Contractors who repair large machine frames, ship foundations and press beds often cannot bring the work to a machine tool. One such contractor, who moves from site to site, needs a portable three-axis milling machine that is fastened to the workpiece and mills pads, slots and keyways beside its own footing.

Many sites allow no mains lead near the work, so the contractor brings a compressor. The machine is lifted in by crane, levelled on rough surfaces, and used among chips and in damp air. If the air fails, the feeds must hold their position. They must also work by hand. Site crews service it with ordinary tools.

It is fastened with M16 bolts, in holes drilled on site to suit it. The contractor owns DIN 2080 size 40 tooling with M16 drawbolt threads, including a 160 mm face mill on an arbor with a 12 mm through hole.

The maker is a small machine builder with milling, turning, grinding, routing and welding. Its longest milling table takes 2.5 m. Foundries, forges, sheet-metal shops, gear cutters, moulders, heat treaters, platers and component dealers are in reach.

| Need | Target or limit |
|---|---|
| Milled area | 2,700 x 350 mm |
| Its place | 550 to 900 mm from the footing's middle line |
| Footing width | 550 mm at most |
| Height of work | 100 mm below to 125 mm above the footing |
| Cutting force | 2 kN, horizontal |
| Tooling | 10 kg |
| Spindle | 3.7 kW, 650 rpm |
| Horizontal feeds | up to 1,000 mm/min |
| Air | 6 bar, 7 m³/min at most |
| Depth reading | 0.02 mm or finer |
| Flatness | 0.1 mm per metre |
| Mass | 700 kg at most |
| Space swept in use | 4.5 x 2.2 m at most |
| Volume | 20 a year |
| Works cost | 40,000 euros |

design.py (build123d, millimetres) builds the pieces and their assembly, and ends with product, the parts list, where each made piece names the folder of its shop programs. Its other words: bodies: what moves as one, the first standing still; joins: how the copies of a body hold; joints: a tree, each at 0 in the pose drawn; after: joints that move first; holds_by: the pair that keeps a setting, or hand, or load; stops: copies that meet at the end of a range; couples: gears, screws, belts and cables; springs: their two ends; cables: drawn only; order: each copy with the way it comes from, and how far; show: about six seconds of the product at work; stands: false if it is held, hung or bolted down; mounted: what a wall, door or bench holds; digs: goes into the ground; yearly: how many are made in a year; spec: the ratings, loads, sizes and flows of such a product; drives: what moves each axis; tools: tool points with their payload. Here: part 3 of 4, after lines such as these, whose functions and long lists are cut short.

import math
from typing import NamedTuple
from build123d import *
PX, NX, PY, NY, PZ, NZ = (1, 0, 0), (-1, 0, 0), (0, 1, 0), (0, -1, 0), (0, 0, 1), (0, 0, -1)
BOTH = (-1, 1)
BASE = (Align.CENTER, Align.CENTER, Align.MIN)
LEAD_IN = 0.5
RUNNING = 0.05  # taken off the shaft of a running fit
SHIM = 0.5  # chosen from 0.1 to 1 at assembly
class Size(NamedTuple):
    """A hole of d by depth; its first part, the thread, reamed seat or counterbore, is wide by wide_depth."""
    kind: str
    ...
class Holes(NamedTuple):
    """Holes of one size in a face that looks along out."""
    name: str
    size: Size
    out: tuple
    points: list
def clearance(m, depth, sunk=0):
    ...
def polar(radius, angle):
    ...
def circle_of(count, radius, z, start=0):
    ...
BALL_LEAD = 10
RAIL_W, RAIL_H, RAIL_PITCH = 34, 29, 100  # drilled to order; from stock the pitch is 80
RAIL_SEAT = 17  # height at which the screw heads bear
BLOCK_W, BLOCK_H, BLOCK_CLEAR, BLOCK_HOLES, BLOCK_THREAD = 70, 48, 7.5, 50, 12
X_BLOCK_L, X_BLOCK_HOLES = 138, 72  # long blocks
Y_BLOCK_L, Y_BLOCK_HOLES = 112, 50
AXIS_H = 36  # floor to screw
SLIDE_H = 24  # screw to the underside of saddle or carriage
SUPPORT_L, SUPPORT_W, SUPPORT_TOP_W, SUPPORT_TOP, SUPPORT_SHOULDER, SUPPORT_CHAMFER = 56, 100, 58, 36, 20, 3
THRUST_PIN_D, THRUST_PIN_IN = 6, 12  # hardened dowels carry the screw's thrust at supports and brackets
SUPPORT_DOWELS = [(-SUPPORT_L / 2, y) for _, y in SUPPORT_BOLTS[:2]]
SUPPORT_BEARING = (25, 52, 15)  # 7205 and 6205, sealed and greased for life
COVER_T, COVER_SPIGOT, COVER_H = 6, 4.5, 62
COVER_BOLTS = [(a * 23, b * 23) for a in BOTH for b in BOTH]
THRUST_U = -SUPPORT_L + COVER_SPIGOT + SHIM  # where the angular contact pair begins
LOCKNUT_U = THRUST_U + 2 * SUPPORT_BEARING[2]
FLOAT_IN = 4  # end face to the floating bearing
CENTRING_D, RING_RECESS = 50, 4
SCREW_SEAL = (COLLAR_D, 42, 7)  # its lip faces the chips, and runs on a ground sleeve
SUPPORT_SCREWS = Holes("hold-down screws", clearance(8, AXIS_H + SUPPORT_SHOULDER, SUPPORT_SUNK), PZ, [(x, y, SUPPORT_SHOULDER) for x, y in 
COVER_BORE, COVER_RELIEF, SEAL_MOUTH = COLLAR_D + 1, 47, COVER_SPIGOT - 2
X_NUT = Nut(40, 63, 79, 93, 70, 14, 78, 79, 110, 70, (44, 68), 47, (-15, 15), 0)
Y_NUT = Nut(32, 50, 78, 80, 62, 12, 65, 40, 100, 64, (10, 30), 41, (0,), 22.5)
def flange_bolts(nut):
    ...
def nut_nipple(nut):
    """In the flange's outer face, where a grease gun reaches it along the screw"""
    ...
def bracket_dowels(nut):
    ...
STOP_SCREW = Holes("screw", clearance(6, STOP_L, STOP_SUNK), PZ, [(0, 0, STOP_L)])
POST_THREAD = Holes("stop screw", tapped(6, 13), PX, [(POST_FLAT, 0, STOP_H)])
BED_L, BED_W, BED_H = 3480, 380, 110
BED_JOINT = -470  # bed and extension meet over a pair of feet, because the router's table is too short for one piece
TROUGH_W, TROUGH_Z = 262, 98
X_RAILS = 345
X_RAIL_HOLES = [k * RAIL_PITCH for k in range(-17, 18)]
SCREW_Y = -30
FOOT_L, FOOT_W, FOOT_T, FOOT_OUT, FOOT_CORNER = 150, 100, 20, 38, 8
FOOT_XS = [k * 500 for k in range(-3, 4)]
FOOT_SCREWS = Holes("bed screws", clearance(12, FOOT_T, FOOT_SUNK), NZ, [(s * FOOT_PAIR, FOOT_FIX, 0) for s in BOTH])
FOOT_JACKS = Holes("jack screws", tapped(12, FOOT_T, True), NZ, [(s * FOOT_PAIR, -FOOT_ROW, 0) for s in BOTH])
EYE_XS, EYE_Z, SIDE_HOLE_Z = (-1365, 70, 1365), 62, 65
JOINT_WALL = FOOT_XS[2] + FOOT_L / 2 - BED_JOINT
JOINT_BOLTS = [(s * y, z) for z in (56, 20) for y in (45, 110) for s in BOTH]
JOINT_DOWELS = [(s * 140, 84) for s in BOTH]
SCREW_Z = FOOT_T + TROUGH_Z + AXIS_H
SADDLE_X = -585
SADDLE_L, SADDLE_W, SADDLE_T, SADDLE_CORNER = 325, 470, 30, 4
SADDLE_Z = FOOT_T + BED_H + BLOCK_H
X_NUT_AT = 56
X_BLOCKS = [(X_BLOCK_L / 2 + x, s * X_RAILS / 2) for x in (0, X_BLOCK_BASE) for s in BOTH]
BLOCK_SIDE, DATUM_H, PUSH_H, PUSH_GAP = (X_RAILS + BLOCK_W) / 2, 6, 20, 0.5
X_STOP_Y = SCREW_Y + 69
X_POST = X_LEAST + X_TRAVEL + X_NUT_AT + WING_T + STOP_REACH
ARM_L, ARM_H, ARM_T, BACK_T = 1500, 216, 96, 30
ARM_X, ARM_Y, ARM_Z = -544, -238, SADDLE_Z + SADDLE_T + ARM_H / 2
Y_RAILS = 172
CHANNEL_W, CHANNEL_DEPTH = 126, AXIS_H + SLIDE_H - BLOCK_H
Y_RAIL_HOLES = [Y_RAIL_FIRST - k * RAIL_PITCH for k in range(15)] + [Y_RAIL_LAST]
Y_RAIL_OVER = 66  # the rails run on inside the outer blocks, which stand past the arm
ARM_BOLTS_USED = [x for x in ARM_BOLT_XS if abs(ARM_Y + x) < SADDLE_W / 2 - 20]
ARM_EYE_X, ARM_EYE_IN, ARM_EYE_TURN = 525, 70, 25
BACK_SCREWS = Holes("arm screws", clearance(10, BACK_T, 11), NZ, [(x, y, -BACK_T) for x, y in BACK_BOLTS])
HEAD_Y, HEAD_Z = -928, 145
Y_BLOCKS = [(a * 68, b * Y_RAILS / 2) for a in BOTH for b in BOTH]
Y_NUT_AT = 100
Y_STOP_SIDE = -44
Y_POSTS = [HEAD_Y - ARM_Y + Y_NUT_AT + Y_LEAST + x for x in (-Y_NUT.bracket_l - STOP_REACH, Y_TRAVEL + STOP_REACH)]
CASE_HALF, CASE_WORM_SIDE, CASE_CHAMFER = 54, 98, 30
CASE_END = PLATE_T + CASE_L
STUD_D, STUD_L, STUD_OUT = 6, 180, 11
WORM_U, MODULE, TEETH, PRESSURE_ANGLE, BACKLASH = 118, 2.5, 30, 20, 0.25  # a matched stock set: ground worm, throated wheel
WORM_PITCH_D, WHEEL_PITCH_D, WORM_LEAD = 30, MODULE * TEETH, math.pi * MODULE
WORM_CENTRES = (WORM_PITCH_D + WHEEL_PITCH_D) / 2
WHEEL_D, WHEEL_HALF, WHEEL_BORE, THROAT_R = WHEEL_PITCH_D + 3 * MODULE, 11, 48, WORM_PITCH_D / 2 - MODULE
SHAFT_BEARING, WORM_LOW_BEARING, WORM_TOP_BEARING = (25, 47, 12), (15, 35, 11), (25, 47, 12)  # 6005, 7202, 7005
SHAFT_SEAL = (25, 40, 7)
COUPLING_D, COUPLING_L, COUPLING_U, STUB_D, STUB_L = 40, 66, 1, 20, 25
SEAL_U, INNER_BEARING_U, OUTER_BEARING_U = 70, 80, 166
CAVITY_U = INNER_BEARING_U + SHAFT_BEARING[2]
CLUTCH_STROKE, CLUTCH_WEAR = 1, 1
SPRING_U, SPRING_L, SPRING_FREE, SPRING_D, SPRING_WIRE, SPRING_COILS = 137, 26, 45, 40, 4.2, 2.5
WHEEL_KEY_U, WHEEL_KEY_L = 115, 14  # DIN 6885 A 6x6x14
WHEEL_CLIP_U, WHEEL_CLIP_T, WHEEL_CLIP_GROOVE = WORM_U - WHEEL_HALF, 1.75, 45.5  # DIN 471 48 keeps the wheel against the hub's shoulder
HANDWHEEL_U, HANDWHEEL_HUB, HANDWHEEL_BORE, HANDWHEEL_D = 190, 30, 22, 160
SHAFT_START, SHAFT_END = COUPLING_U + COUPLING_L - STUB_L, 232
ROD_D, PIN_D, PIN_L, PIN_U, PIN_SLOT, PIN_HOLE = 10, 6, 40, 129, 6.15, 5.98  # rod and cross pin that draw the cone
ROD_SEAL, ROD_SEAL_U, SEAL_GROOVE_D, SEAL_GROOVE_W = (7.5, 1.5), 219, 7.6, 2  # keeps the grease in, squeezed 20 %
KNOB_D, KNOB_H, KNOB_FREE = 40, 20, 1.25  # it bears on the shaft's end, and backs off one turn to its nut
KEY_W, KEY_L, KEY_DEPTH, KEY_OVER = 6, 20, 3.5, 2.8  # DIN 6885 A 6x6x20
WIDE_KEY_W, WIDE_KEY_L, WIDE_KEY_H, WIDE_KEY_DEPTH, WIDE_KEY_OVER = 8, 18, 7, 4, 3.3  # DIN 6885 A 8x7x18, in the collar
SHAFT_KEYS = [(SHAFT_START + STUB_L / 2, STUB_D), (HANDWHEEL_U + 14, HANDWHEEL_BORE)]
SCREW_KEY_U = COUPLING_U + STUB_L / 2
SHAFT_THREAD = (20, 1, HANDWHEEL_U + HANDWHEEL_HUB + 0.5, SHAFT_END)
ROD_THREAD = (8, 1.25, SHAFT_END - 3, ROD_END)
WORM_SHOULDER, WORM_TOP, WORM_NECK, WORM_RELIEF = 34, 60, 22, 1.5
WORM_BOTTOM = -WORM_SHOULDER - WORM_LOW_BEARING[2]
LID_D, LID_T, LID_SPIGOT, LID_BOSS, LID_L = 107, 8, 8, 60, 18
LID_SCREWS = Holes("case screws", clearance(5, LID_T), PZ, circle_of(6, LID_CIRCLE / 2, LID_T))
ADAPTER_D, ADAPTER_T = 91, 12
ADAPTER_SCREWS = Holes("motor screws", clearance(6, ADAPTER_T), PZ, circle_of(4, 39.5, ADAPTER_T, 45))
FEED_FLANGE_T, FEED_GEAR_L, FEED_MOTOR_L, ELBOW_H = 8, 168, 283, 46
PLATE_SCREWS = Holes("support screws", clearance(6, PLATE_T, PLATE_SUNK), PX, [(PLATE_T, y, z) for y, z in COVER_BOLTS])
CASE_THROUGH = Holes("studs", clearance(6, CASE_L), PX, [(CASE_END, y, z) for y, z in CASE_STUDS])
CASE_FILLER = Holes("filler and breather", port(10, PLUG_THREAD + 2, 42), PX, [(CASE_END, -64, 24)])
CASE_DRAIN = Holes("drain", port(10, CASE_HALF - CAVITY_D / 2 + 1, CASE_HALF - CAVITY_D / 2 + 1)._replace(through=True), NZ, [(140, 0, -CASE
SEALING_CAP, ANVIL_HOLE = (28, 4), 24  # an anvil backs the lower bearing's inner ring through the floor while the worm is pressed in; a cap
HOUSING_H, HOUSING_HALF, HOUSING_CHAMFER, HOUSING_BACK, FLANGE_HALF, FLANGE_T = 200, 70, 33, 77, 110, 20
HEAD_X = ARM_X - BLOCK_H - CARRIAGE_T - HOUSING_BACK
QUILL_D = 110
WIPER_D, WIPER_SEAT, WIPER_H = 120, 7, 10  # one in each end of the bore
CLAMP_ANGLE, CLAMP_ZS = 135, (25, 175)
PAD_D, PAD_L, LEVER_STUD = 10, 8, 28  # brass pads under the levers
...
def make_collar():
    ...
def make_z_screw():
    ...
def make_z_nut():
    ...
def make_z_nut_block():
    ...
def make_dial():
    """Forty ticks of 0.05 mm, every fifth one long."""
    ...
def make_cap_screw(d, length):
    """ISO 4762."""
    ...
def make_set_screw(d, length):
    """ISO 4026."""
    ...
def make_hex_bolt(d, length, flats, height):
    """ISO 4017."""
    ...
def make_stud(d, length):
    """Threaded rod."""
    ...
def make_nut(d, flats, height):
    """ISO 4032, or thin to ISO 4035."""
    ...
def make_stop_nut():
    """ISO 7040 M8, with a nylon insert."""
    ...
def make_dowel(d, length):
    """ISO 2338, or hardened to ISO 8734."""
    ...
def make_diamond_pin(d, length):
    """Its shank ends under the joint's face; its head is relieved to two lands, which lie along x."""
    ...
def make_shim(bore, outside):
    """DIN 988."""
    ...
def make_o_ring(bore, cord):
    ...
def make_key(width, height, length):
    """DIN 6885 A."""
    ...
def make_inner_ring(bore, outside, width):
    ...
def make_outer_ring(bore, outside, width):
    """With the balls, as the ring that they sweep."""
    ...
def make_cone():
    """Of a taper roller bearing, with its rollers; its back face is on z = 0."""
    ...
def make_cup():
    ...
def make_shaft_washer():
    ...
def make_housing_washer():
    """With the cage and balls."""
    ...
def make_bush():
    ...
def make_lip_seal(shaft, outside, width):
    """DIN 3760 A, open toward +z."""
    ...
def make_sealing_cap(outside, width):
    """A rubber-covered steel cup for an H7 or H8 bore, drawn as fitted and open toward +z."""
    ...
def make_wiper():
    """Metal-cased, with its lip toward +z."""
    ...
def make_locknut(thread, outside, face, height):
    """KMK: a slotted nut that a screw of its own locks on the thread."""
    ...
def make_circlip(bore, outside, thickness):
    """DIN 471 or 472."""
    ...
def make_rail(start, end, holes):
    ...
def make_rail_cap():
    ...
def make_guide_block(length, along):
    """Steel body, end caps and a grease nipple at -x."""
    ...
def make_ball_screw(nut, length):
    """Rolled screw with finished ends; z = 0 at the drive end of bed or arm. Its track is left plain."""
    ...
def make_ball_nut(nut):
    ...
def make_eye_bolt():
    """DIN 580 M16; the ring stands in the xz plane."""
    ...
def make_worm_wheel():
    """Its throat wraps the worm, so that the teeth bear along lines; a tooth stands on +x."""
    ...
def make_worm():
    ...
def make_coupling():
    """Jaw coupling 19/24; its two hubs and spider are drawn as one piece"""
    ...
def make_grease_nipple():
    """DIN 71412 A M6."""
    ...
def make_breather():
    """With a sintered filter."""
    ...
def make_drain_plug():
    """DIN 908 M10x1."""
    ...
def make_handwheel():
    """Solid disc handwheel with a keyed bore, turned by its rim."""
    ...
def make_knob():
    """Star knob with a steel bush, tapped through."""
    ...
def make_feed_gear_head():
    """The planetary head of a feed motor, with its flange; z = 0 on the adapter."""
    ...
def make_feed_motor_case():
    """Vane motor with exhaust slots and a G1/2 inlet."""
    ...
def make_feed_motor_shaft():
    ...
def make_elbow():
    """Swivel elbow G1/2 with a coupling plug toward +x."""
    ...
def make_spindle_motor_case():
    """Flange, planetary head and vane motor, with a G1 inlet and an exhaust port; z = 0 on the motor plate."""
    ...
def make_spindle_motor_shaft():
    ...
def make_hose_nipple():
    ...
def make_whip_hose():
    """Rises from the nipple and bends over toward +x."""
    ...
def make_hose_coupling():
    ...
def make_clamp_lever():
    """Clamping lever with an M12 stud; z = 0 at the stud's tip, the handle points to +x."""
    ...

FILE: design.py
def make_scale_reader():
    """z runs out of the housing's side."""
    with BuildPart() as reader:
        with BuildSketch():
            RectangleRounded(READER_W, READER_H, 3)
        extrude(amount=READER_T)
        with Locations((0, 0, COLLAR_SCALE_FLAT - HOUSING_HALF + SCALE_T / 2)):
            Box(SCALE_W + 0.1, READER_H, SCALE_T + 0.1, mode=Mode.SUBTRACT)
        with Locations((0, 0, READER_T)):  # display
            Box(24, 20, 1, mode=Mode.SUBTRACT)
        drill(Holes("screws", clearance(4, READER_T), PZ, [(-x, z - READER_Z, READER_T) for x, z in READER_BOLTS]))
    return reader.part


def make_scale_bar():
    with BuildPart() as bar:
        with Locations((SCALE_X, COLLAR_SCALE_FLAT, COLLAR_H - 2)):
            Box(SCALE_W, SCALE_T, SCALE_L, align=(Align.CENTER, Align.MIN, Align.MAX))
        drill(Holes("screws", clearance(5, SCALE_T), PY, [(x, y + SCALE_T, z) for x, y, z in COLLAR_SCALE_HOLES.points]))
    return bar.part


def cutter_bolts(z):
    return circle_of(4, CUTTER_CIRCLE / 2, z, 45)


def make_arbor():
    """Face mill arbor, DIN 2080 size 40, bored through, with a 40 mm spigot and two tenons."""
    small = GAUGE_D - TAPER_L * 7 / 24
    with BuildPart() as arbor:
        revolve(section([(CUTTER_BORE / 2 - 1, -ARBOR_L - 26), (CUTTER_BORE / 2, -ARBOR_L - 25), (CUTTER_BORE / 2, -ARBOR_L), (44.5, -ARBOR_L), (44.5, -11.6), (31.5, -11.6), (31.5, -1.6),
                         (GAUGE_D / 2, -1.6), (GAUGE_D / 2, 0), (small / 2, TAPER_L), (TAIL_D / 2, TAPER_L + 1), (TAIL_D / 2, TAIL_L)]), Axis.Z)
        with Locations(*[(s * DRIVE_R, 0, -11.6) for s in BOTH]):
            Box(21, DRIVE_W + 0.2, 10, align=BASE, mode=Mode.SUBTRACT)
        with Locations(*[(0, s * DRIVE_R, -ARBOR_L - 8) for s in BOTH]):
            Box(16, 20, 8, align=BASE)
        Hole(6)
        drill(Holes("drawbolt", Size("tapped", 16, 32), PZ, [(0, 0, TAIL_L)]), Holes("cutter screws", Size("tapped", 12, 15.4), NZ, cutter_bolts(-ARBOR_L)))
    return arbor.part


INSERT, INSERT_T = 13.4, 4
INSERT_AT = Plane((CUTTER_D / 2 - 1.5, 0, INSERT / math.sqrt(2) - 0.6), x_dir=(1, 0, 1), z_dir=NY)


def make_face_mill():
    """45 degree face mill; z = 0 at the tips of the inserts."""
    with BuildPart() as cutter:
        revolve(section([(CUTTER_D / 2 - 5, 2.5), (CUTTER_D / 2 + 5.5, 13), (CUTTER_D / 2 + 5.5, 24), (CUTTER_D / 2 - 3, 36), (60, 42), (52, 48), (52, CUTTER_H - 2), (50, CUTTER_H)],
                        [(48, 2.5), (45, CUTTER_H - CUTTER_WEB), (CUTTER_BORE / 2, CUTTER_H - CUTTER_WEB), (CUTTER_BORE / 2, CUTTER_H)]), Axis.Z)
        with BuildSketch():  # chip gullets
            with PolarLocations(0, CUTTER_TEETH):
                Polygon((100, 0), (63, 0), (61, -7), (66, -15), (95, -32), align=None)
        extrude(amount=45, mode=Mode.SUBTRACT)
        with PolarLocations(0, CUTTER_TEETH):
            with Locations(INSERT_AT):
                Box(INSERT, INSERT, INSERT_T, align=(Align.CENTER, Align.CENTER, Align.MAX), mode=Mode.SUBTRACT)
        with Locations((0, 0, CUTTER_H - 9)):
            Box(16.4, CUTTER_D, 9, align=BASE, mode=Mode.SUBTRACT)
        drill(Holes("arbor screws", clearance(12, CUTTER_WEB), PZ, cutter_bolts(CUTTER_H)))
    return cutter.part


def make_insert():
    """Square carbide insert with clearance on its flanks; z = 0 is the rake face. Its screw is left out"""
    with BuildPart() as insert:
        with BuildSketch() as rake:
            Rectangle(INSERT, INSERT)
            chamfer(rake.vertices(), 0.85)
        extrude(amount=-INSERT_T, taper=15)
        Hole(2.2, 1.5)
    return insert.part


# ================================================================ where everything stands
def frame(origin, z_dir, x_dir=None):
    return Plane(origin, x_dir=x_dir, z_dir=z_dir).location


def seats(at, holes, raised=0):
    """Where the heads of screws bear in a pattern of holes, or on something that much thicker."""
    sunk = holes.size.wide_depth if holes.size.kind == "drilled" else 0
    return [at * frame(p, holes.out) * Pos(0, 0, raised - sunk) for p in holes.points]


def both(frames, *places):
    """The same places on the X axis and then on the Y axis."""
    return [at * place for at in frames for place in places]


def along(u, flipped=False):
    """A turned piece on the line of a feed screw."""
    return Pos(u, 0, 0) * Rot(0, -90 if flipped else 90, 0)


HERE, FLIP, ABOUT = Location(), Rot(180, 0, 0), Rot(0, 0, 180)
BED_AT = Pos(0, 0, FOOT_T)
SADDLE_AT = Pos(SADDLE_X, 0, SADDLE_Z)
ARM_AT = frame((ARM_X, ARM_Y, ARM_Z), NX, PY)
CARRIAGE_AT = ARM_AT * Pos(HEAD_Y - ARM_Y, 0, BLOCK_H)
DRIVE_ENDS = [Pos(BED_L / 2, SCREW_Y, SCREW_Z), ARM_AT * Pos(ARM_L / 2, 0, AXIS_H - CHANNEL_DEPTH)]
FREE_ENDS = [at * Pos(-length, 0, 0) * ABOUT for at, length in zip(DRIVE_ENDS, (BED_L, ARM_L))]
FEEDS = [DRIVE_ENDS[0], Location(DRIVE_ENDS[1].position, (0, 0, 90))]
X_NUT_PLACE, Y_NUT_PLACE = SADDLE_AT * Pos(X_NUT_AT, SCREW_Y, -SLIDE_H), CARRIAGE_AT * Pos(Y_NUT_AT, 0, -SLIDE_H) * ABOUT
FEET = [Pos(x, s * BED_W / 2, 0) * turn for s, turn in zip(BOTH, (HERE, ABOUT)) for x in FOOT_XS]
X_RAIL_PLACES = [BED_AT * Pos(0, s * X_RAILS / 2, BED_H) for s in BOTH]
Y_RAIL_PLACES = [ARM_AT * Pos(0, s * Y_RAILS / 2, 0) for s in BOTH]
RAIL_HOLES = [at * Pos(x, 0, 0) for rails, xs in ((X_RAIL_PLACES, X_RAIL_HOLES), (Y_RAIL_PLACES, Y_RAIL_HOLES)) for at in rails for x in xs]
POSTS = [BED_AT * Pos(X_POST, X_STOP_Y, TROUGH_Z) * ABOUT, *[ARM_AT * Pos(x, Y_STOP_SIDE, -CHANNEL_DEPTH) * turn for x, turn in zip(Y_POSTS, (HERE, ABOUT))]]
STOPS = [place for at in POSTS for place in seats(at, POST_THREAD)]
WORM_AT = Pos(WORM_U, -WORM_CENTRES, 0)
ADAPTER_AT = WORM_AT * Pos(0, 0, CASE_HALF)
FEED_MOTOR_AT = ADAPTER_AT * Pos(0, 0, ADAPTER_T)
MESH = Rot(0, 0, -90)
CASE_NUTS = both(FEEDS, *seats(HERE, CASE_THROUGH)[:2], *seats(HERE, CASE_THROUGH, LID_T)[2:])
THRUST_PAIRS = both(FEEDS, along(THRUST_U), along(THRUST_U + SUPPORT_BEARING[2]))
FLOATING = both(FREE_ENDS, along(-FLOAT_IN, True))
SHAFT_BEARINGS = both(FEEDS, along(INNER_BEARING_U), along(OUTER_BEARING_U))
HOUSING_AT = Pos(HEAD_X, HEAD_Y, HEAD_Z)
NOSE_AT = Pos(HEAD_X, HEAD_Y, NOSE_Z)
COLLAR_AT = NOSE_AT * Pos(0, 0, COLLAR_Z)
MOUNT_AT = NOSE_AT * Pos(0, 0, QUILL_END)
MOTOR_AT = NOSE_AT * Pos(0, 0, MOTOR_Z)
WHIP_AT = MOTOR_AT * Pos(*INLET, MOTOR_L) * Rot(0, 0, 45)
CUTTER_AT = NOSE_AT * Pos(0, 0, -ARBOR_L - CUTTER_H)
Z_SCREW_AT = COLLAR_AT * Pos(0, Z_SCREW_Y, 0)
NUT_BLOCK_AT = HOUSING_AT * Pos(0, Z_SCREW_Y, NUT_BLOCK_Z)
GUIDE_AT = HOUSING_AT * frame((HOUSING_BACK, 0, GUIDE_Z), NX, PZ)
CLAMPS = [HOUSING_AT * frame((*polar(QUILL_D / 2, CLAMP_ANGLE), z), HOUSING_CLAMPS.out, handle) for z, handle in zip(CLAMP_ZS, (PZ, NZ))]
NOSE_BEARINGS = [NOSE_AT * Pos(0, 0, NOSE_BEARING_Z), NOSE_AT * Pos(0, 0, SPINDLE_NUT_Z) * FLIP]
DRIVE_KEYS = [NOSE_AT * Pos(s * DRIVE_R, 0, 0) for s in BOTH]
THRUST_BEARINGS = [Z_SCREW_AT * Pos(0, 0, Z_SHOULDER), Z_SCREW_AT * Pos(0, 0, DIAL_Z) * FLIP]
JOINT_PINS = [BED_AT * frame((BED_JOINT + 25, y, z), NX, PZ) for y, z in JOINT_DOWELS]
ARM_PINS = seats(SADDLE_AT, SADDLE_ARM_HOLES[1], -SADDLE_ARM_HOLES[1].size.wide_depth)

PLACES = {
    "Bed": [BED_AT],
    "Bed extension": [BED_AT],
    "Joint dowel": JOINT_PINS[:1],
    "Joint diamond pin": JOINT_PINS[1:],
    "Joint bolt": [BED_AT * frame((BED_JOINT + JOINT_WALL, y, z), PX) for y, z in JOINT_BOLTS],
    "Foot": FEET,
    "Foot screw": [p for at in FEET for p in seats(at, FOOT_SCREWS)],
    "Jack screw": [at * Pos(x, y, FOOT_T) for at in FEET for x, y, _ in FOOT_JACKS.points],
    "Eye bolt": [*[BED_AT * frame((x, s * BED_W / 2, EYE_Z), (0, s, 0), PZ) for s in BOTH for x in EYE_XS], *[ARM_AT * frame(p, NY, PX) * Rot(0, 0, -ARM_EYE_TURN) for p in ARM_EYE_HOLES.points]],
    "Stop post": POSTS,
    "Stop sleeve": STOPS,
    "Stop screw": [p for at in STOPS for p in seats(at, STOP_SCREW)],
    "X rail": X_RAIL_PLACES,
    "Y rail": Y_RAIL_PLACES,
    "Rail screw": [at * Pos(0, 0, RAIL_SEAT) for at in RAIL_HOLES],
    "Rail cap": [at * Pos(0, 0, RAIL_H) for at in RAIL_HOLES],
    "X guide block": [SADDLE_AT * Pos(x, y, -BLOCK_H) * (ABOUT if x > SADDLE_L / 2 else HERE) for x, y in X_BLOCKS],
    "Y guide block": [CARRIAGE_AT * Pos(x, y, -BLOCK_H) * (ABOUT if x > 0 else HERE) for x, y in Y_BLOCKS],
    "X ball screw": [FEEDS[0] * along(0)],
    "Y ball screw": [FEEDS[1] * along(0)],
    "X ball nut": [X_NUT_PLACE],
    "Y ball nut": [Y_NUT_PLACE],
    "X nut bracket": [X_NUT_PLACE],
    "Y nut bracket": [Y_NUT_PLACE],
    "Flange screw": [at * frame((-nut.flange_t, y, z), NX) for at, nut in ((X_NUT_PLACE, X_NUT), (Y_NUT_PLACE, Y_NUT)) for y, z in flange_bolts(nut)],
    "Nut nipple": seats(X_NUT_PLACE, nut_nipple(X_NUT)) + seats(Y_NUT_PLACE, nut_nipple(Y_NUT)),
    "Fixed support": DRIVE_ENDS,
    "End support": FREE_ENDS,
    "Support dowel": [at * Pos(x, y, -AXIS_H - THRUST_PIN_IN) for ends in zip(DRIVE_ENDS, FREE_ENDS) for at in ends for x, y in SUPPORT_DOWELS],
    "Bracket dowel": [at * Pos(x, y, SLIDE_H - THRUST_PIN_IN) for at, nut in ((X_NUT_PLACE, X_NUT), (Y_NUT_PLACE, Y_NUT)) for x, y in bracket_dowels(nut)],
    "Support screw": [p for ends in zip(DRIVE_ENDS, FREE_ENDS) for at in ends for p in seats(at, SUPPORT_SCREWS)],
    "Bearing cover": both(DRIVE_ENDS, frame((-SUPPORT_L, 0, 0), PX, PY)),
    "Cover screw": both(DRIVE_ENDS, *[frame((-SUPPORT_L - COVER_T, y, z), NX) for y, z in COVER_BOLTS]),
    "Screw seal": both(FEEDS, along(SEAL_MOUTH - SUPPORT_L, True)),
    "Seal sleeve": both(FEEDS, along(0)),
    "Screw bearing inner ring": THRUST_PAIRS,
    "Screw bearing outer ring": THRUST_PAIRS,
    "Support shim": both(FEEDS, along(THRUST_U - SHIM)),
    "Screw locknut": both(FEEDS, along(LOCKNUT_U)),
    "End bearing inner ring": FLOATING,
    "End bearing outer ring": FLOATING,
    "Screw circlip": both(FREE_ENDS, along(-FLOAT_IN)),
    "Saddle": [SADDLE_AT],
    "Saddle screw": seats(SADDLE_AT, SADDLE_BLOCK_SCREWS),
    "Push screw": seats(SADDLE_AT, SADDLE_PUSH_HOLES, BLOCK_SIDE + SET_SCREWS["Push screw"][1] - SADDLE_W / 2),
    "X bracket screw": seats(SADDLE_AT, SADDLE_NUT_SCREWS),
    "Arm": [ARM_AT],
    "Arm dowel": ARM_PINS[:1],
    "Arm diamond pin": ARM_PINS[1:],
    "Arm bolt": seats(ARM_AT, ARM_BOLT_HOLES._replace(points=[p for p in ARM_BOLT_HOLES.points if p[0] in ARM_BOLTS_USED])),
    "Back plate": [ARM_AT * Pos(0, 0, -ARM_T)],
    "Back plate screw": seats(ARM_AT * Pos(0, 0, -ARM_T), BACK_SCREWS),
    "Carriage": [CARRIAGE_AT],
    "Carriage screw": seats(CARRIAGE_AT, CARRIAGE_BLOCK_SCREWS) + seats(CARRIAGE_AT, CARRIAGE_NUT_SCREWS),
    "Edge screw": seats(CARRIAGE_AT, CARRIAGE_EDGE_HOLES),
    "Gearbox plate": FEEDS,
    "Gearbox case": FEEDS,
    "Plate screw": both(FEEDS, *seats(HERE, PLATE_SCREWS)),
    "Case stud": [at * Pos(0, 0, STUD_OUT) for at in CASE_NUTS],
    "Case nut": CASE_NUTS,
    "Breather": both(FEEDS, *seats(HERE, CASE_FILLER)),
    "Drain plug": both(FEEDS, *seats(HERE, CASE_DRAIN)),
    "Sealing cap": both(FEEDS, WORM_AT * Pos(0, 0, LEAD_IN - CASE_HALF)),
    "Centring ring": both(FEEDS, along(-RING_RECESS)),
    "Coupling": both(FEEDS, along(COUPLING_U)),
    "Key": both(FEEDS, *[along(0) * keyway_plane(d / 2 - KEY_DEPTH, u).location for u, d in [(SCREW_KEY_U, STUB_D), *SHAFT_KEYS]]),
    "Output shaft": both(FEEDS, along(0)),
    "Shaft bearing inner ring": SHAFT_BEARINGS,
    "Shaft bearing outer ring": SHAFT_BEARINGS,
    "Gearbox seal": both(FEEDS, along(SEAL_U + 1), along(CASE_END + LID_L - 1, True), ADAPTER_AT * Pos(0, 0, 3) * FLIP),
    "Gearbox shim": both(FEEDS, along(OUTER_BEARING_U + SHAFT_BEARING[2]), WORM_AT * Pos(0, 0, WORM_SHOULDER + WORM_TOP_BEARING[2])),
    "Thrust ring": both(FEEDS, along(CAVITY_U)),
    "Worm wheel": both(FEEDS, along(WORM_U)),
    "Wheel hub": both(FEEDS, along(0)),
    "Wheel key": both(FEEDS, along(0) * keyway_plane(WHEEL_BORE / 2 - KEY_DEPTH, WHEEL_KEY_U).location),
    "Wheel circlip": both(FEEDS, along(WHEEL_CLIP_U, True)),
    "Clutch cone": both(FEEDS, along(0)),
    "Clutch spring": both(FEEDS, along(SPRING_U)),
    "Clutch rod": both(FEEDS, along(0)),
    "Clutch pin": both(FEEDS, along(PIN_U) * frame((-PIN_L / 2, 0, 0), PX)),
    "Rod seal": both(FEEDS, along(ROD_SEAL_U)),
    "Clutch knob": both(FEEDS, along(SHAFT_END)),
    "Knob nut": both(FEEDS, along(SHAFT_END + KNOB_H + KNOB_FREE)),
    "Gearbox cover": both(FEEDS, along(CASE_END)),
    "Gearbox cover screw": both(FEEDS, *seats(along(CASE_END), LID_SCREWS)),
    "Worm": both(FEEDS, WORM_AT * MESH),
    "Worm lower bearing inner ring": both(FEEDS, WORM_AT * Pos(0, 0, WORM_BOTTOM)),
    "Worm lower bearing outer ring": both(FEEDS, WORM_AT * Pos(0, 0, WORM_BOTTOM)),
    "Worm upper bearing inner ring": both(FEEDS, WORM_AT * Pos(0, 0, WORM_SHOULDER)),
    "Worm upper bearing outer ring": both(FEEDS, WORM_AT * Pos(0, 0, WORM_SHOULDER)),
    "Motor adapter": both(FEEDS, ADAPTER_AT),
    "Feed motor gear head": both(FEEDS, FEED_MOTOR_AT),
    "Feed motor case": both(FEEDS, FEED_MOTOR_AT),
    "Feed motor shaft": both(FEEDS, FEED_MOTOR_AT * MESH),
    "Feed motor screw": both(FEEDS, *seats(ADAPTER_AT, ADAPTER_SCREWS, FEED_FLANGE_T)),
    "Air elbow": both(FEEDS, FEED_MOTOR_AT * Pos(0, 0, FEED_MOTOR_L) * Rot(0, 0, 45)),
    "Handwheel": both(FEEDS, along(HANDWHEEL_U)),
    "Handwheel nut": both(FEEDS, along(HANDWHEEL_U + HANDWHEEL_HUB)),
    "Head housing": [HOUSING_AT],
    "Head dowel": seats(HOUSING_AT, HOUSING_BACK_HOLES[0], -HOUSING_BACK_HOLES[0].size.wide_depth),
    "Head screw": seats(HOUSING_AT, HOUSING_SCREWS),
    "Quill wiper": [HOUSING_AT * Pos(0, 0, WIPER_SEAT) * FLIP, HOUSING_AT * Pos(0, 0, HOUSING_H - WIPER_SEAT)],
    "Quill nipple": seats(HOUSING_AT, HOUSING_NIPPLE),
    "Quill key": [GUIDE_AT],

    "Quill key screw": seats(GUIDE_AT, GUIDE_SCREWS),
    "Clamp pad": CLAMPS,
    "Clamp lever": [at * Pos(0, 0, PAD_L) for at in CLAMPS],
    "Quill": [NOSE_AT],
    "Spindle": [NOSE_AT],
    "Nose cap": [NOSE_AT],
    "Nose cap screw": seats(NOSE_AT, NOSE_CAP_SCREWS),
    "Nose seal": [NOSE_AT * Pos(0, 0, GAP_Z + 1)],
    "Nose bearing cone": NOSE_BEARINGS,
    "Nose bearing cup": NOSE_BEARINGS,
    "Inner spacer": [NOSE_AT * Pos(0, 0, UPPER_NOSE_Z - SPACER_L)],
    "Outer spacer": [NOSE_AT * Pos(0, 0, UPPER_NOSE_Z - SPACER_L)],
    "Spindle locknut": [NOSE_AT * Pos(0, 0, SPINDLE_NUT_Z)],
    "Top bearing inner ring": [NOSE_AT * Pos(0, 0, TOP_BEARING_Z)],
    "Top bearing outer ring": [NOSE_AT * Pos(0, 0, TOP_BEARING_Z)],
    "Spindle circlip": [NOSE_AT * Pos(0, 0, CLIP_Z)],
    "Drive key": DRIVE_KEYS,
    "Drive key screw": [p for at in DRIVE_KEYS for p in seats(at, DRIVE_SCREW)],
    "Arbor": [NOSE_AT],
    "Drawbolt": [NOSE_AT],
    "Drawbolt circlip": [NOSE_AT * Pos(0, 0, BORE_CLIP_Z)],
    "Face mill": [CUTTER_AT],
    "Insert": [CUTTER_AT * Rot(0, 0, 360 * k / CUTTER_TEETH) * INSERT_AT.location for k in range(CUTTER_TEETH)],
    "Cutter screw": [CUTTER_AT * frame(p, NZ) for p in cutter_bolts(CUTTER_H - CUTTER_WEB)],
    "Collar": [COLLAR_AT],
    "Collar key": [NOSE_AT * keyway_plane(QUILL_SPIGOT / 2 - WIDE_KEY_DEPTH, COLLAR_KEY_Z, COLLAR_KEY_ANGLE).location],
    "Motor plate": [MOUNT_AT],
    "Motor plate screw": seats(MOUNT_AT, MOUNT_SCREWS),
    "Spindle motor case": [MOTOR_AT],
    "Spindle motor shaft": [MOTOR_AT],
    "Spindle motor bolt": seats(MOUNT_AT, MOUNT_MOTOR, MOTOR_FLANGE_T),
    "Hose nipple": [WHIP_AT],
    "Whip hose": [WHIP_AT],
    "Hose coupling": [WHIP_AT * frame((WHIP_R, 0, WHIP_RISE + WHIP_R), PX)],
    "Z screw": [Z_SCREW_AT],
    "Z nut": [HOUSING_AT * Pos(0, Z_SCREW_Y, Z_NUT_Z)],
    "Z nut block": [NUT_BLOCK_AT],
    "Z nut set screw": seats(NUT_BLOCK_AT, NUT_BLOCK_SET),
    "Nut block screw": seats(NUT_BLOCK_AT, NUT_BLOCK_SCREWS),
    "Thrust bearing shaft washer": THRUST_BEARINGS,
    "Thrust bearing housing washer": THRUST_BEARINGS,
    "Z screw bush": [Z_SCREW_AT * Pos(0, 0, THRUST_SUNK + 2)],
    "Dial": [Z_SCREW_AT * Pos(0, 0, DIAL_Z)],
    "Dial set screw": seats(Z_SCREW_AT * Pos(0, 0, DIAL_Z), DIAL_SET, (THRUST_BEARING[0] - DIAL_D) / 2 + SET_SCREWS["Dial set screw"][1]),
    "Dial nut": [Z_SCREW_AT * Pos(0, 0, DIAL_Z + DIAL_H)],
    "Scale reader": [HOUSING_AT * frame((SCALE_X, HOUSING_HALF, READER_Z), PY, NX)],
    "Reader screw": seats(HOUSING_AT, HOUSING_READER_HOLES, READER_T),
    "Scale bar": [COLLAR_AT],
    "Scale screw": seats(COLLAR_AT, COLLAR_SCALE_HOLES, SCALE_T),
}


def placed(name, piece):
    return [place * piece for place in PLACES[name]]


# ================================================================ lists for the product's description
def of(*names, axis=None):
    """The copies of these pieces; with an axis (0: X, 1: Y), those of that axis."""
    copies = []
    for name in names:
        count = len(PLACES[name])
        first, last = (0, count) if axis is None else (axis * count // 2, (axis + 1) * count // 2)
        copies += [f"{name}-{k + 1}" for k in range(first, last)]
    return copies


def spot(at, point=(0, 0, 0)):
    return [round(v, 3) for v in (at * Pos(point)).position]


def way(at, direction):
    return [round(v, 5) for v in (at * Pos(direction)).position - at.position]


def put(copies, direction, travel, at=HERE, **more):
    return {"put": copies, "from": way(at, direction), "travel": travel, **more}


def put_round(copies, centre, direction, travel, sideways):
    """Screws that go in from beside what stands over them."""
    return [{"put": [copy], "path": [[v * travel for v in direction], [round(v, 2) for v in away(copy, centre, direction) * sideways]]} for copy in copies]


def away(copy, centre, direction):
    name, _, number = copy.rpartition("-")
    offset = PLACES[name][int(number) - 1].position - centre.position
    return (offset - Vector(direction) * offset.dot(Vector(direction))).normalized()


def aside(name, first, *steps):
    return {"group": name, "steps": [{"put": first}, *steps]}


def joined(kind, firsts, seconds):
    return [[a, b, kind] for a, b in zip(firsts, seconds * len(firsts) if len(seconds) == 1 else seconds)]


def made(name, material, finish, **more):
    return {name: {"folder": name.lower().replace(" ", "_"), "material": material, "finish": finish, **more}}


def bought(name, finish, material="steel", **more):
    return {"bought": name, "finish": finish, "material": material, **more}


def thread(male, d, pitch, start, end):
    return {"male": male, "d": d, "pitch": pitch, "from": list(start), "to": list(end)}


def on_z(male, d, pitch, z0, z1, x=0, y=0):
    return [thread(male, d, pitch, (x, y, z0), (x, y, z1))]


def port_thread(holes):
    (point,), size = holes.points, holes.size
    return [thread(False, size.wide, 1, point, Vector(point) - Vector(holes.out) * size.wide_depth)]


def bearing(name, kind, inner_grams, outer_grams, rings=("inner ring", "outer ring")):
    return {f"{name} {part}": bought(kind, "steel", grams=grams) for part, grams in zip(rings, (inner_grams, outer_grams))}


def block_threads(along):
    return [t for x, y in block_bolts([(0, 0)], along) for t in on_z(False, 8, 1.25, BLOCK_H, BLOCK_H - BLOCK_THREAD, x, y)]


X_RAIL_SCREWS = 2 * len(X_RAIL_HOLES)
AXES = ("X", "Y")


def feed_fixed(k):
    """What the bed or the arm carries of a screw and its feed unit."""
    return of("Fixed support", "End support", "Support screw", "Support dowel", "Bearing cover", "Cover screw", "Screw seal", "Screw bearing outer ring", "End bearing outer ring", "Support shim",
              "Gearbox shim", "Gearbox plate", "Gearbox case", "Plate screw", "Case stud", "Case nut", "Breather", "Drain plug", "Sealing cap", "Centring ring", "Shaft bearing outer ring", "Gearbox seal",
              "Gearbox cover", "Gearbox cover screw", "Worm lower bearing outer ring", "Worm upper bearing outer ring", "Motor adapter", "Feed motor gear head", "Feed motor case",
              "Feed motor screw", "Air elbow", axis=k)


def feed_bodies(k):
    name = AXES[k]
    return {f"{name} screw": of(f"{name} ball screw") + of("Seal sleeve", "Screw bearing inner ring", "End bearing inner ring", "Screw locknut", "Screw circlip", "Key", "Coupling", "Output shaft",
                                                         "Thrust ring", "Shaft bearing inner ring", "Clutch spring", "Handwheel", "Handwheel nut", axis=k),
            f"{name} wheel": of("Wheel hub", "Worm wheel", "Wheel key", "Wheel circlip", axis=k),
            f"{name} clutch": of("Clutch cone", "Clutch rod", "Rod seal", "Clutch pin", "Knob nut", axis=k),
            f"{name} knob": of("Clutch knob", axis=k),
            f"{name} worm": of("Worm", "Worm lower bearing inner ring", "Worm upper bearing inner ring", "Feed motor shaft", axis=k)}


def feed_joints(k, on):
    name, at = AXES[k], FEEDS[k]
    return [{"name": f"{name} screw", "type": "hinge", "on": on, "moves": f"{name} screw", "at": spot(at), "axis": way(at, PX)},
            {"name": f"{name} wheel", "type": "hinge", "on": on, "moves": f"{name} wheel", "at": spot(at, (WORM_U, 0, 0)), "axis": way(at, PX)},
            {"name": f"{name} worm", "type": "hinge", "on": on, "moves": f"{name} worm", "at": spot(at * WORM_AT), "axis": PZ},
            {"name": f"{name} clutch", "type": "slide", "on": f"{name} screw", "moves": f"{name} clutch", "at": spot(at, (PIN_U, 0, 0)), "axis": way(at, PX), "range": [0, CLUTCH_STROKE]},
            {"name": f"{name} knob", "type": "hinge", "on": f"{name} screw", "moves": f"{name} knob", "at": spot(at, (SHAFT_END, 0, 0)), "axis": way(at, NX),
             "range": [0, 360 * CLUTCH_STROKE / ROD_THREAD[1]], "holds_by": of("Clutch knob", "Clutch rod", axis=k)}]


def feed_couples(k):
    """The motor drives the slide, and with the cone drawn out the wheel stands while the screw is turned by hand; listed from the slide back, cone in"""
    name = AXES[k]
    return [{"follows": f"{name} screw", "drive": name, "ratio": -360 / BALL_LEAD, "between": of(f"{name} ball screw", f"{name} ball nut"), "unit": True},
            {"follows": f"{name} wheel", "drive": f"{name} screw", "ratio": 1, "between": of("Wheel hub", "Clutch cone", axis=k), "friction": True},
            {"follows": f"{name} worm", "drive": f"{name} wheel", "ratio": TEETH, "between": of("Worm", "Worm wheel", axis=k)},
            {"follows": f"{name} clutch", "drive": f"{name} knob", "ratio": ROD_THREAD[1] / 360, "between": of("Clutch rod", "Clutch knob", axis=k)}]


def feed_joins(k):
    mine = lambda *names: of(*names, axis=k)
    return [*joined("press", mine("Screw bearing inner ring", "End bearing inner ring"), of(f"{AXES[k]} ball screw")),
            *joined("snap", mine("Screw circlip", "Wheel circlip"), of(f"{AXES[k]} ball screw") + mine("Wheel hub")),
            *joined("press", mine("Shaft bearing inner ring"), mine("Output shaft")),
            *joined("press", mine("Worm lower bearing inner ring", "Worm upper bearing inner ring"), mine("Worm")),
            *joined("press", mine("Screw seal", "Gearbox seal"), mine("Bearing cover", "Gearbox case", "Gearbox cover", "Motor adapter")),
            *joined("press", mine("Sealing cap"), mine("Gearbox case")),
            *joined("press", mine("Worm wheel", "Clutch pin"), mine("Wheel hub", "Clutch cone"))]


def guide_steps(k, at, rail_screws):
    """Stops, dowels, rails and blocks of bed or arm."""
    name, blocks = AXES[k], of(f"{AXES[k]} guide block")
    stops = list(zip(of("Stop post"), of("Stop sleeve"), of("Stop screw"), STOPS))[k:2 * k + 1]
    return [*[step for post, sleeve, screw, seat in stops for step in (put([post], PZ, 50, at), put([sleeve], PZ, 20, seat), put([screw], PZ, 50, seat))], put(of("Support dowel", axis=k), PZ, 20, at),
            put(of(f"{name} rail"), PZ, 40, at), put(of("Rail screw")[rail_screws], PZ, 50, at), put(of("Rail cap")[rail_screws], PZ, 10, at),
            put(blocks[2:], NX, (1500, 300)[k], at), put(blocks[:2], NX, (1350, 150)[k], at)]


def screw_steps(k):
    """A ball screw is built up on the bench, and lowered between the rails. Its locknut is tightened and locked before the support goes over it."""
    name, at, nut_at = AXES[k], DRIVE_ENDS[k], (X_NUT_PLACE, Y_NUT_PLACE)[k]
    mine = lambda *names: of(*names, axis=k)
    pair = list(zip(mine("Screw bearing inner ring"), mine("Screw bearing outer ring")))
    return [aside(f"{name} seal set", mine("Bearing cover"), put(mine("Screw seal"), PX, 15, at)),
            aside(f"{name} screw set", of(f"{name} ball screw", f"{name} ball nut"),
                  put(of(f"{name} nut bracket"), PX, (2350, 200)[k], nut_at), put(mine("Flange screw", "Nut nipple"), NX, 35, nut_at),
                  put(mine("Seal sleeve"), PX, 100, at), put([f"@{name} seal set"], PX, 100, at), put(mine("Support shim"), PX, 90, at),
                  *[put(list(rings), PX, 90, at) for rings in pair], put(mine("Screw locknut"), PX, 55, at), put(mine("Fixed support"), PX, 95, at),
                  *put_round(mine("Cover screw"), at, way(at, NX), 25, 60),
                  put(mine("End support"), NX, 65, at), put(mine("End bearing inner ring", "End bearing outer ring"), NX, 25, at), put(mine("Screw circlip"), NX, 10, at),
                  put(mine("Key")[:1], NZ, 10, FEEDS[k])),
            put([f"@{name} screw set"], PZ, 120, at), put(mine("Support screw"), PZ, 75, at), put(mine("Bracket dowel"), PZ, 30, at)]


def feed_steps(k):
    """A gearbox is built up on the bench, and pushed over the studs of its plate on to the end of its screw."""
    name, at = AXES[k], FEEDS[k]
    mine = lambda *names: of(*names, axis=k)
    inner, outer = (list(rings) for rings in zip(mine("Shaft bearing inner ring"), mine("Shaft bearing outer ring")))
    seals, keys, shims = mine("Gearbox seal"), mine("Key"), mine("Gearbox shim")
    return [aside(f"{name} rod set", mine("Clutch rod"), put(mine("Rod seal"), PX, 50, at)),
            aside(f"{name} wheel set", mine("Wheel hub"), put(mine("Wheel key"), NZ, 10, at), put(mine("Worm wheel"), NX, 35, at), put(mine("Wheel circlip"), NX, 10, at)),
            aside(f"{name} clutch shaft", mine("Output shaft"), put([f"@{name} rod set"], PX, 115, at), put(mine("Clutch spring"), NX, 125, at), put(mine("Clutch cone"), NX, 115, at),
                  put(mine("Clutch pin"), PZ, 45, at), put([f"@{name} wheel set"], NX, 115, at), put(mine("Thrust ring"), NX, 65, at), put(inner, NX, 65, at)),
            aside(f"{name} worm set", mine("Worm"), put(mine("Worm upper bearing inner ring", "Worm upper bearing outer ring"), PZ, 35, at)),
            aside(f"{name} cover set", mine("Gearbox cover"), put(seals[1:2], PX, 15, at), put(shims[:1], NX, 25, at)),
            aside(f"{name} adapter set", mine("Motor adapter"), put(seals[2:], PZ, 25, at)),
            aside(f"{name} feed", mine("Gearbox case"), put(mine("Worm lower bearing inner ring", "Worm lower bearing outer ring"), PZ, 105, at), put(seals[:1], NX, 65, at),
                  put([f"@{name} clutch shaft"], PX, 135, at), put(outer, PX, 105, at), put([f"@{name} cover set"], PX, 110, at), put(mine("Gearbox cover screw"), PX, 25, at),
                  {"put": [f"@{name} worm set"], "from": PZ, "travel": 105, "lead": WORM_LEAD, "at": spot(at * WORM_AT)},
                  put(shims[1:], PZ, 25, at), put([f"@{name} adapter set"], PZ, 25, at),
                  put(mine("Feed motor gear head", "Feed motor case", "Feed motor shaft"), PZ, 40, at), *put_round(mine("Feed motor screw"), at * WORM_AT, PZ, 33, 40), put(mine("Air elbow"), PZ, 25, at),
                  put(mine("Sealing cap"), NZ, 15, at), put(mine("Drain plug"), NZ, 15, at), put(mine("Breather"), PX, 15, at),
                  {"put": keys[1:2], "path": [way(at, (0, 0, -6)), way(at, (-55, 0, 0))]}, put(mine("Coupling"), NX, 70, at)),
            put(mine("Centring ring"), PX, 35, at), put(mine("Gearbox plate"), PX, 35, at), put(mine("Plate screw"), PX, 35, at), put(mine("Case stud"), PX, 25, at),
            put([f"@{name} feed"], PX, 195, at), put(mine("Case nut"), PX, 15, at),
            put(keys[2:], NZ, 10, at), put(mine("Handwheel"), PX, 80, at), put(mine("Handwheel nut"), PX, 50, at),
            put(mine("Clutch knob"), PX, 40, at), put(mine("Knob nut"), PX, 20, at)]


def head_steps():
    cones, cups, wipers = of("Nose bearing cone"), of("Nose bearing cup"), of("Quill wiper")
    return [aside("nose cap set", of("Nose cap"), put(of("Nose seal"), PZ, 25)),
            aside("cutter set", of("Arbor"), put(of("Face mill", "Insert"), NZ, 60), put(of("Cutter screw"), NZ, 60)),
            aside("spindle set", of("Spindle"), put(of("Drawbolt"), PZ, 355), put(of("Drawbolt circlip"), PZ, 65), put(["@nose cap set"], PZ, 410), put([cones[0], cups[0]], PZ, 390), put(of("Inner spacer"), PZ, 370),
                  put(of("Outer spacer"), PZ, 370), put([cones[1], cups[1]], PZ, 320), put(of("Spindle locknut"), PZ, 300), put(of("Quill"), PZ, 400), put(of("Nose cap screw"), NZ, 45),
                  put(of("Top bearing inner ring", "Top bearing outer ring"), PZ, 50), put(of("Spindle circlip"), PZ, 35), put(of("Drive key"), NZ, 20), put(of("Drive key screw"), NZ, 30)),
            aside("nut block set", of("Z nut block"), put(of("Z nut"), PZ, 60), put(of("Z nut set screw"), PX, 20)),
            aside("collar set", of("Collar"), put(of("Z screw bush"), PZ, 40)),
            aside("head", of("Head housing"), put(["@spindle set"], PZ, 250), put(wipers[:1], NZ, 40), put(wipers[1:], PZ, 225), put(of("Quill nipple"), PY, 15),
                  put(of("Quill key"), PX, 40), put(of("Quill key screw"), PX, 20), put(of("Head dowel"), PX, 20), put(["@cutter set"], NZ, 115)),
            put(["@head"], NX, 60), put(of("Head screw"), NX, 180), put(of("Clamp pad"), PZ, 35, CLAMPS[0]), put(of("Clamp lever"), PZ, 25, CLAMPS[0]),
            put(["@nut block set"], NY, 70), put(of("Nut block screw"), NY, 70), put(of("Z screw"), PZ, 60),
            put(of("Thrust bearing shaft washer", "Thrust bearing housing washer", axis=0), PZ, 95), put(of("Collar key"), (*polar(1, COLLAR_KEY_ANGLE), 0), 15), put(["@collar set"], PZ, 95),
            put(of("Thrust bearing shaft washer", "Thrust bearing housing washer", axis=1), PZ, 60), put(of("Dial"), PZ, 50), put(of("Dial set screw"), PX, 30), put(of("Dial nut"), PZ, 40),
            put(of("Motor plate"), PZ, 30), put(of("Motor plate screw"), PZ, 30), put(of("Scale reader", "Scale bar"), PY, 20), put(of("Reader screw"), PY, 35), put(of("Scale screw"), PY, 20),
            put(of("Spindle motor case", "Spindle motor shaft"), PZ, 75), *put_round(of("Spindle motor bolt"), MOTOR_AT, PZ, 26, 50), put(of("Hose nipple", "Whip hose", "Hose coupling"), PZ, 30)]


ALUMINIUM, STEEL, ALLOY, BRONZE = "aluminium 6061-T6", "steel C45", "alloy steel 42CrMo4", "phosphor bronze"
ANODISED, RED, BLACK, ZINC = "aluminium", "#d80f0f paint", "blackened steel", "zinc steel"
FEED_MOTOR = "air vane motor 0.89 kW at 6 bar with reversing ring and 5:1 planetary gear head, 3000 rpm"
SPINDLE_MOTOR = "air vane motor 3.7 kW at 6 bar with 10:1 planetary gear head, 650 rpm"
WHIP = "air whip hose DN25 with G1 nipple and coupling"
CUTTER = "45 degree face mill 160, bore 40, with 10 carbide inserts"
SCALE = "digital scale unit 200 mm, 0.01 mm, with display and its own cell"


if __name__ == "__main__":
    assembly = Compound(children=[
        *placed("Bed", make_bed()),  # Bed
        *placed("Bed extension", make_bed_extension()),  # Bed extension
        *placed("Joint dowel", make_dowel(*DOWELS["Joint dowel"])),  # Joint dowel
        *placed("Joint diamond pin", make_diamond_pin(*DIAMOND_PINS["Joint diamond pin"])),  # Joint diamond pin
        *placed("Joint bolt", make_cap_screw(*CAP_SCREWS["Joint bolt"])),  # Joint bolt
        *placed("Foot", make_foot()),  # Foot
        *placed("Foot screw", make_cap_screw(*CAP_SCREWS["Foot screw"])),  # Foot screw
        *placed("Jack screw", make_set_screw(*SET_SCREWS["Jack screw"])),  # Jack screw
        *placed("Eye bolt", make_eye_bolt()),  # Eye bolt
        *placed("Stop post", make_stop_post()),  # Stop post
        *placed("Stop sleeve", make_stop_sleeve()),  # Stop sleeve
        *placed("Stop screw", make_cap_screw(*CAP_SCREWS["Stop screw"])),  # Stop screw
        *placed("X rail", make_rail(-BED_L / 2, BED_L / 2, X_RAIL_HOLES)),  # X rail
        *placed("Y rail", make_rail(-ARM_L / 2 - Y_RAIL_OVER, ARM_L / 2, Y_RAIL_HOLES)),  # Y rail
        *placed("Rail screw", make_cap_screw(*CAP_SCREWS["Rail screw"])),  # Rail screw
        *placed("Rail cap", make_rail_cap()),  # Rail cap
        *placed("X guide block", make_guide_block(X_BLOCK_L, X_BLOCK_HOLES)),  # X guide block
        *placed("Y guide block", make_guide_block(Y_BLOCK_L, Y_BLOCK_HOLES)),  # Y guide block
        *placed("X ball screw", make_ball_screw(X_NUT, BED_L)),  # X ball screw
        *placed("Y ball screw", make_ball_screw(Y_NUT, ARM_L)),  # Y ball screw
        *placed("X ball nut", make_ball_nut(X_NUT)),  # X ball nut
        *placed("Y ball nut", make_ball_nut(Y_NUT)),  # Y ball nut
        *placed("X nut bracket", make_x_nut_bracket()),  # X nut bracket
        *placed("Y nut bracket", make_y_nut_bracket()),  # Y nut bracket
        *placed("Flange screw", make_cap_screw(*CAP_SCREWS["Flange screw"])),  # Flange screw
        *placed("Nut nipple", make_grease_nipple()),  # Nut nipple
        *placed("Fixed support", make_fixed_support()),  # Fixed support
        *placed("End support", make_end_support()),  # End support
        *placed("Support dowel", make_dowel(*THRUST_PIN)),  # Support dowel
        *placed("Bracket dowel", make_dowel(*THRUST_PIN)),  # Bracket dowel
        *placed("Support screw", make_cap_screw(*CAP_SCREWS["Support screw"])),  # Support screw
        *placed("Bearing cover", make_bearing_cover()),  # Bearing cover
        *placed("Cover screw", make_cap_screw(*CAP_SCREWS["Cover screw"])),  # Cover screw
        *placed("Screw seal", make_lip_seal(*SCREW_SEAL)),  # Screw seal
        *placed("Seal sleeve", make_seal_sleeve()),  # Seal sleeve
        *placed("Screw bearing inner ring", make_inner_ring(*SUPPORT_BEARING)),  # Screw bearing inner ring
        *placed("Screw bearing outer ring", make_outer_ring(*SUPPORT_BEARING)),  # Screw bearing outer ring
        *placed("Support shim", make_shim(*SHIMS["Support shim"])),  # Support shim
        *placed("Screw locknut", make_locknut(SUPPORT_BEARING[0], 38, 32, 9)),  # Screw locknut
        *placed("End bearing inner ring", make_inner_ring(*SUPPORT_BEARING)),  # End bearing inner ring
        *placed("End bearing outer ring", make_outer_ring(*SUPPORT_BEARING)),  # End bearing outer ring
        *placed("Screw circlip", make_circlip(23.9, 30, 1.2)),  # Screw circlip
        *placed("Saddle", make_saddle()),  # Saddle
        *placed("Saddle screw", make_cap_screw(*CAP_SCREWS["Saddle screw"])),  # Saddle screw
        *placed("Push screw", make_set_screw(*SET_SCREWS["Push screw"])),  # Push screw
        *placed("X bracket screw", make_cap_screw(*CAP_SCREWS["X bracket screw"])),  # X bracket screw
        *placed("Arm", make_arm()),  # Arm
        *placed("Arm dowel", make_dowel(*DOWELS["Arm dowel"])),  # Arm dowel
        *placed("Arm diamond pin", make_diamond_pin(*DIAMOND_PINS["Arm diamond pin"])),  # Arm diamond pin
        *placed("Arm bolt", make_cap_screw(*CAP_SCREWS["Arm bolt"])),  # Arm bolt
        *placed("Back plate", make_back_plate()),  # Back plate
        *placed("Back plate screw", make_cap_screw(*CAP_SCREWS["Back plate screw"])),  # Back plate screw
        *placed("Carriage", make_carriage()),  # Carriage
        *placed("Carriage screw", make_cap_screw(*CAP_SCREWS["Carriage screw"])),  # Carriage screw
        *placed("Edge screw", make_cap_screw(*CAP_SCREWS["Edge screw"])),  # Edge screw
        *placed("Gearbox plate", make_gearbox_plate()),  # Gearbox plate
        *placed("Gearbox case", make_gearbox_case()),  # Gearbox case
        *placed("Plate screw", make_cap_screw(*CAP_SCREWS["Plate screw"])),  # Plate screw
        *placed("Case stud", make_stud(STUD_D, STUD_L)),  # Case stud
        *placed("Case nut", make_nut(STUD_D, 10, 5.2)),  # Case nut
        *placed("Breather", make_breather()),  # Breather
        *placed("Drain plug", make_drain_plug()),  # Drain plug
        *placed("Sealing cap", make_sealing_cap(*SEALING_CAP)),  # Sealing cap
        *placed("Centring ring", make_centring_ring()),  # Centring ring
        *placed("Coupling", make_coupling()),  # Coupling
        *placed("Key", make_key(KEY_W, KEY_W, KEY_L)),  # Key
        *placed("Output shaft", make_output_shaft()),  # Output shaft
        *placed("Shaft bearing inner ring", make_inner_ring(*SHAFT_BEARING)),  # Shaft bearing inner ring
        *placed("Shaft bearing outer ring", make_outer_ring(*SHAFT_BEARING)),  # Shaft bearing outer ring
        *placed("Gearbox seal", make_lip_seal(*SHAFT_SEAL)),  # Gearbox seal
        *placed("Gearbox shim", make_shim(*SHIMS["Gearbox shim"])),  # Gearbox shim
        *placed("Thrust ring", make_thrust_ring()),  # Thrust ring
        *placed("Worm wheel", make_worm_wheel()),  # Worm wheel
        *placed("Wheel hub", make_wheel_hub()),  # Wheel hub
        *placed("Wheel key", make_key(KEY_W, KEY_W, WHEEL_KEY_L)),  # Wheel key
        *placed("Wheel circlip", make_circlip(WHEEL_CLIP_GROOVE, 55, WHEEL_CLIP_T)),  # Wheel circlip
        *placed("Clutch cone", make_clutch_cone()),  # Clutch cone
        *placed("Clutch spring", make_clutch_spring()),  # Clutch spring
        *placed("Clutch rod", make_clutch_rod()),  # Clutch rod
        *placed("Clutch pin", make_dowel(*DOWELS["Clutch pin"])),  # Clutch pin
        *placed("Rod seal", make_o_ring(*ROD_SEAL)),  # Rod seal
        *placed("Clutch knob", make_knob()),  # Clutch knob
        *placed("Knob nut", make_stop_nut()),  # Knob nut
        *placed("Gearbox cover", make_gearbox_cover()),  # Gearbox cover
        *placed("Gearbox cover screw", make_cap_screw(*CAP_SCREWS["Gearbox cover screw"])),  # Gearbox cover screw
        *placed("Worm", make_worm()),  # Worm
        *placed("Worm lower bearing inner ring", make_inner_ring(*WORM_LOW_BEARING)),  # Worm lower bearing inner ring
        *placed("Worm lower bearing outer ring", make_outer_ring(*WORM_LOW_BEARING)),  # Worm lower bearing outer ring
        *placed("Worm upper bearing inner ring", make_inner_ring(*WORM_TOP_BEARING)),  # Worm upper bearing inner ring
        *placed("Worm upper bearing outer ring", make_outer_ring(*WORM_TOP_BEARING)),  # Worm upper bearing outer ring
        *placed("Motor adapter", make_motor_adapter()),  # Motor adapter
        *placed("Feed motor gear head", make_feed_gear_head()),  # Feed motor gear head
        *placed("Feed motor case", make_feed_motor_case()),  # Feed motor case
        *placed("Feed motor shaft", make_feed_motor_shaft()),  # Feed motor shaft
        *placed("Feed motor screw", make_cap_screw(*CAP_SCREWS["Feed motor screw"])),  # Feed motor screw
        *placed("Air elbow", make_elbow()),  # Air elbow
        *placed("Handwheel", make_handwheel()),  # Handwheel
        *placed("Handwheel nut", make_locknut(SHAFT_THREAD[0], 32, 26, 9)),  # Handwheel nut
        *placed("Head housing", make_head_housing()),  # Head housing
        *placed("Head dowel", make_dowel(*DOWELS["Head dowel"])),  # Head dowel
        *placed("Head screw", make_cap_screw(*CAP_SCREWS["Head screw"])),  # Head screw
        *placed("Quill wiper", make_wiper()),  # Quill wiper
        *placed("Quill nipple", make_grease_nipple()),  # Quill nipple
        *placed("Quill key", make_quill_key()),  # Quill key
        *placed("Quill key screw", make_cap_screw(*CAP_SCREWS["Quill key screw"])),  # Quill key screw
        *placed("Clamp pad", make_clamp_pad()),  # Clamp pad
        *placed("Clamp lever", make_clamp_lever()),  # Clamp lever
        *placed("Quill", make_quill()),  # Quill
        *placed("Spindle", make_spindle()),  # Spindle
        *placed("Nose cap", make_nose_cap()),  # Nose cap
        *placed("Nose cap screw", make_cap_screw(*CAP_SCREWS["Nose cap screw"])),  # Nose cap screw
        *placed("Nose seal", make_lip_seal(*NOSE_SEAL)),  # Nose seal
        *placed("Nose bearing cone", make_cone()),  # Nose bearing cone
        *placed("Nose bearing cup", make_cup()),  # Nose bearing cup
        *placed("Inner spacer", make_inner_spacer()),  # Inner spacer
        *placed("Outer spacer", make_outer_spacer()),  # Outer spacer
        *placed("Spindle locknut", make_locknut(NOSE_BEARING[0], 70, 61, 13)),  # Spindle locknut
        *placed("Top bearing inner ring", make_inner_ring(*TOP_BEARING)),  # Top bearing inner ring
        *placed("Top bearing outer ring", make_outer_ring(*TOP_BEARING)),  # Top bearing outer ring
        *placed("Spindle circlip", make_circlip(CLIP_GROOVE, 52, CLIP_T)),  # Spindle circlip
        *placed("Drive key", make_drive_key()),  # Drive key
        *placed("Drive key screw", make_cap_screw(*CAP_SCREWS["Drive key screw"])),  # Drive key screw
        *placed("Arbor", make_arbor()),  # Arbor
        *placed("Drawbolt", make_drawbolt()),  # Drawbolt
        *placed("Drawbolt circlip", make_circlip(20.8, BORE_CLIP_GROOVE, BORE_CLIP_T)),  # Drawbolt circlip
        *placed("Face mill", make_face_mill()),  # Face mill
        *placed("Insert", make_insert()),  # Insert
        *placed("Cutter screw", make_cap_screw(*CAP_SCREWS["Cutter screw"])),  # Cutter screw
        *placed("Collar", make_collar()),  # Collar
        *placed("Collar key", make_key(WIDE_KEY_W, WIDE_KEY_H, WIDE_KEY_L)),  # Collar key
        *placed("Motor plate", make_motor_plate()),  # Motor plate
        *placed("Motor plate screw", make_cap_screw(*CAP_SCREWS["Motor plate screw"])),  # Motor plate screw
        *placed("Spindle motor case", make_spindle_motor_case()),  # Spindle motor case
        *placed("Spindle motor shaft", make_spindle_motor_shaft()),  # Spindle motor shaft
        *placed("Spindle motor bolt", make_hex_bolt(10, 25, 16, 6.4)),  # Spindle motor bolt
        *placed("Hose nipple", make_hose_nipple()),  # Hose nipple
        *placed("Whip hose", make_whip_hose()),  # Whip hose
        *placed("Hose coupling", make_hose_coupling()),  # Hose coupling
        *placed("Z screw", make_z_screw()),  # Z screw
        *placed("Z nut", make_z_nut()),  # Z nut
        *placed("Z nut block", make_z_nut_block()),  # Z nut block
        *placed("Z nut set screw", make_set_screw(*SET_SCREWS["Z nut set screw"])),  # Z nut set screw
        *placed("Nut block screw", make_cap_screw(*CAP_SCREWS["Nut block screw"])),  # Nut block screw
        *placed("Thrust bearing shaft washer", make_shaft_washer()),  # Thrust bearing shaft washer
        *placed("Thrust bearing housing washer", make_housing_washer()),  # Thrust bearing housing washer
        *placed("Z screw bush", make_bush()),  # Z screw bush
        *placed("Dial", make_dial()),  # Dial
        *placed("Dial set screw", make_set_screw(*SET_SCREWS["Dial set screw"])),  # Dial set screw
        *placed("Dial nut", make_nut(Z_TOP_THREAD[0], 24, 8)),  # Dial nut
        *placed("Scale reader", make_scale_reader()),  # Scale reader
        *placed("Reader screw", make_cap_screw(*CAP_SCREWS["Reader screw"])),  # Reader screw
        *placed("Scale bar", make_scale_bar()),  # Scale bar
        *placed("Scale screw", make_cap_screw(*CAP_SCREWS["Scale screw"])),  # Scale screw
    ])

product = {
    "name": "Portable three-axis milling machine",
    "yearly": 20,
    "pieces": {
        **made("Bed", ALUMINIUM, ANODISED), **made("Bed extension", ALUMINIUM, ANODISED), **made("Foot", "mild steel S235", ZINC), **made("Stop post", STEEL, ZINC), **made("Stop sleeve", STEEL, ZINC),
        **made("Fixed support", STEEL, ZINC), **made("End support", STEEL, ZINC), **made("Bearing cover", STEEL, ZINC), **made("Seal sleeve", STEEL, "steel"),
        **made("X nut bracket", STEEL, BLACK), **made("Y nut bracket", STEEL, BLACK),
        **made("Saddle", ALUMINIUM, ANODISED), **made("Arm", ALUMINIUM, ANODISED), **made("Back plate", ALUMINIUM, ANODISED), **made("Carriage", ALUMINIUM, ANODISED),
        **made("Gearbox plate", ALUMINIUM, ANODISED), **made("Gearbox case", ALUMINIUM, "#c3cfe6 paint"), **made("Gearbox cover", ALUMINIUM, ANODISED), **made("Motor adapter", ALUMINIUM, ANODISED),
        **made("Centring ring", ALUMINIUM, ANODISED), **made("Output shaft", ALLOY, "steel"), **made("Wheel hub", BRONZE, "bronze"), **made("Clutch cone", STEEL, "steel"), **made("Thrust ring", STEEL, "steel"),

        **made("Clutch rod", "stainless steel 303", "stainless steel"), **made("Clutch spring", "spring steel", "steel"),
        **made("Head housing", "ductile iron", RED), **made("Quill key", STEEL, BLACK), **made("Clamp pad", "brass C360", "brass"), **made("Quill", ALLOY, "chrome"),
        **made("Spindle", "case-hardening steel 16MnCr5", "steel"), **made("Nose cap", STEEL, BLACK), **made("Inner spacer", STEEL, "steel"), **made("Outer spacer", STEEL, "steel"), **made("Drive key", ALLOY, BLACK),
        **made("Drawbolt", ALLOY, BLACK),
        **made("Collar", STEEL, RED), **made("Motor plate", STEEL, ZINC), **made("Z screw", "stainless steel 303", "stainless steel", threads=on_z(True, *Z_THREAD) + on_z(True, *Z_TOP_THREAD)),
        **made("Z nut", BRONZE, "bronze", threads=on_z(False, Z_D, Z_LEAD, 0, Z_NUT_L)), **made("Z nut block", STEEL, BLACK), **made("Dial", ALUMINIUM, "#a80c0c paint"),
        **{name: {"bought": f"ISO4762 M{d}x{length}", "finish": ZINC if name == "Arm bolt" else BLACK} for name, (d, length) in CAP_SCREWS.items()},
        **{name: {"bought": f"ISO4026 M{d}x{length}", "finish": BLACK} for name, (d, length) in SET_SCREWS.items()},
        **{name: {"bought": f"ISO2338 {d}x{length}"} for name, (d, length) in DOWELS.items()},
        **{name: bought(f"diamond dowel pin {d}x{length}, hardened and ground, shank p6, head {d - RUNNING:g}", "steel") for name, (d, length) in DIAMOND_PINS.items()},
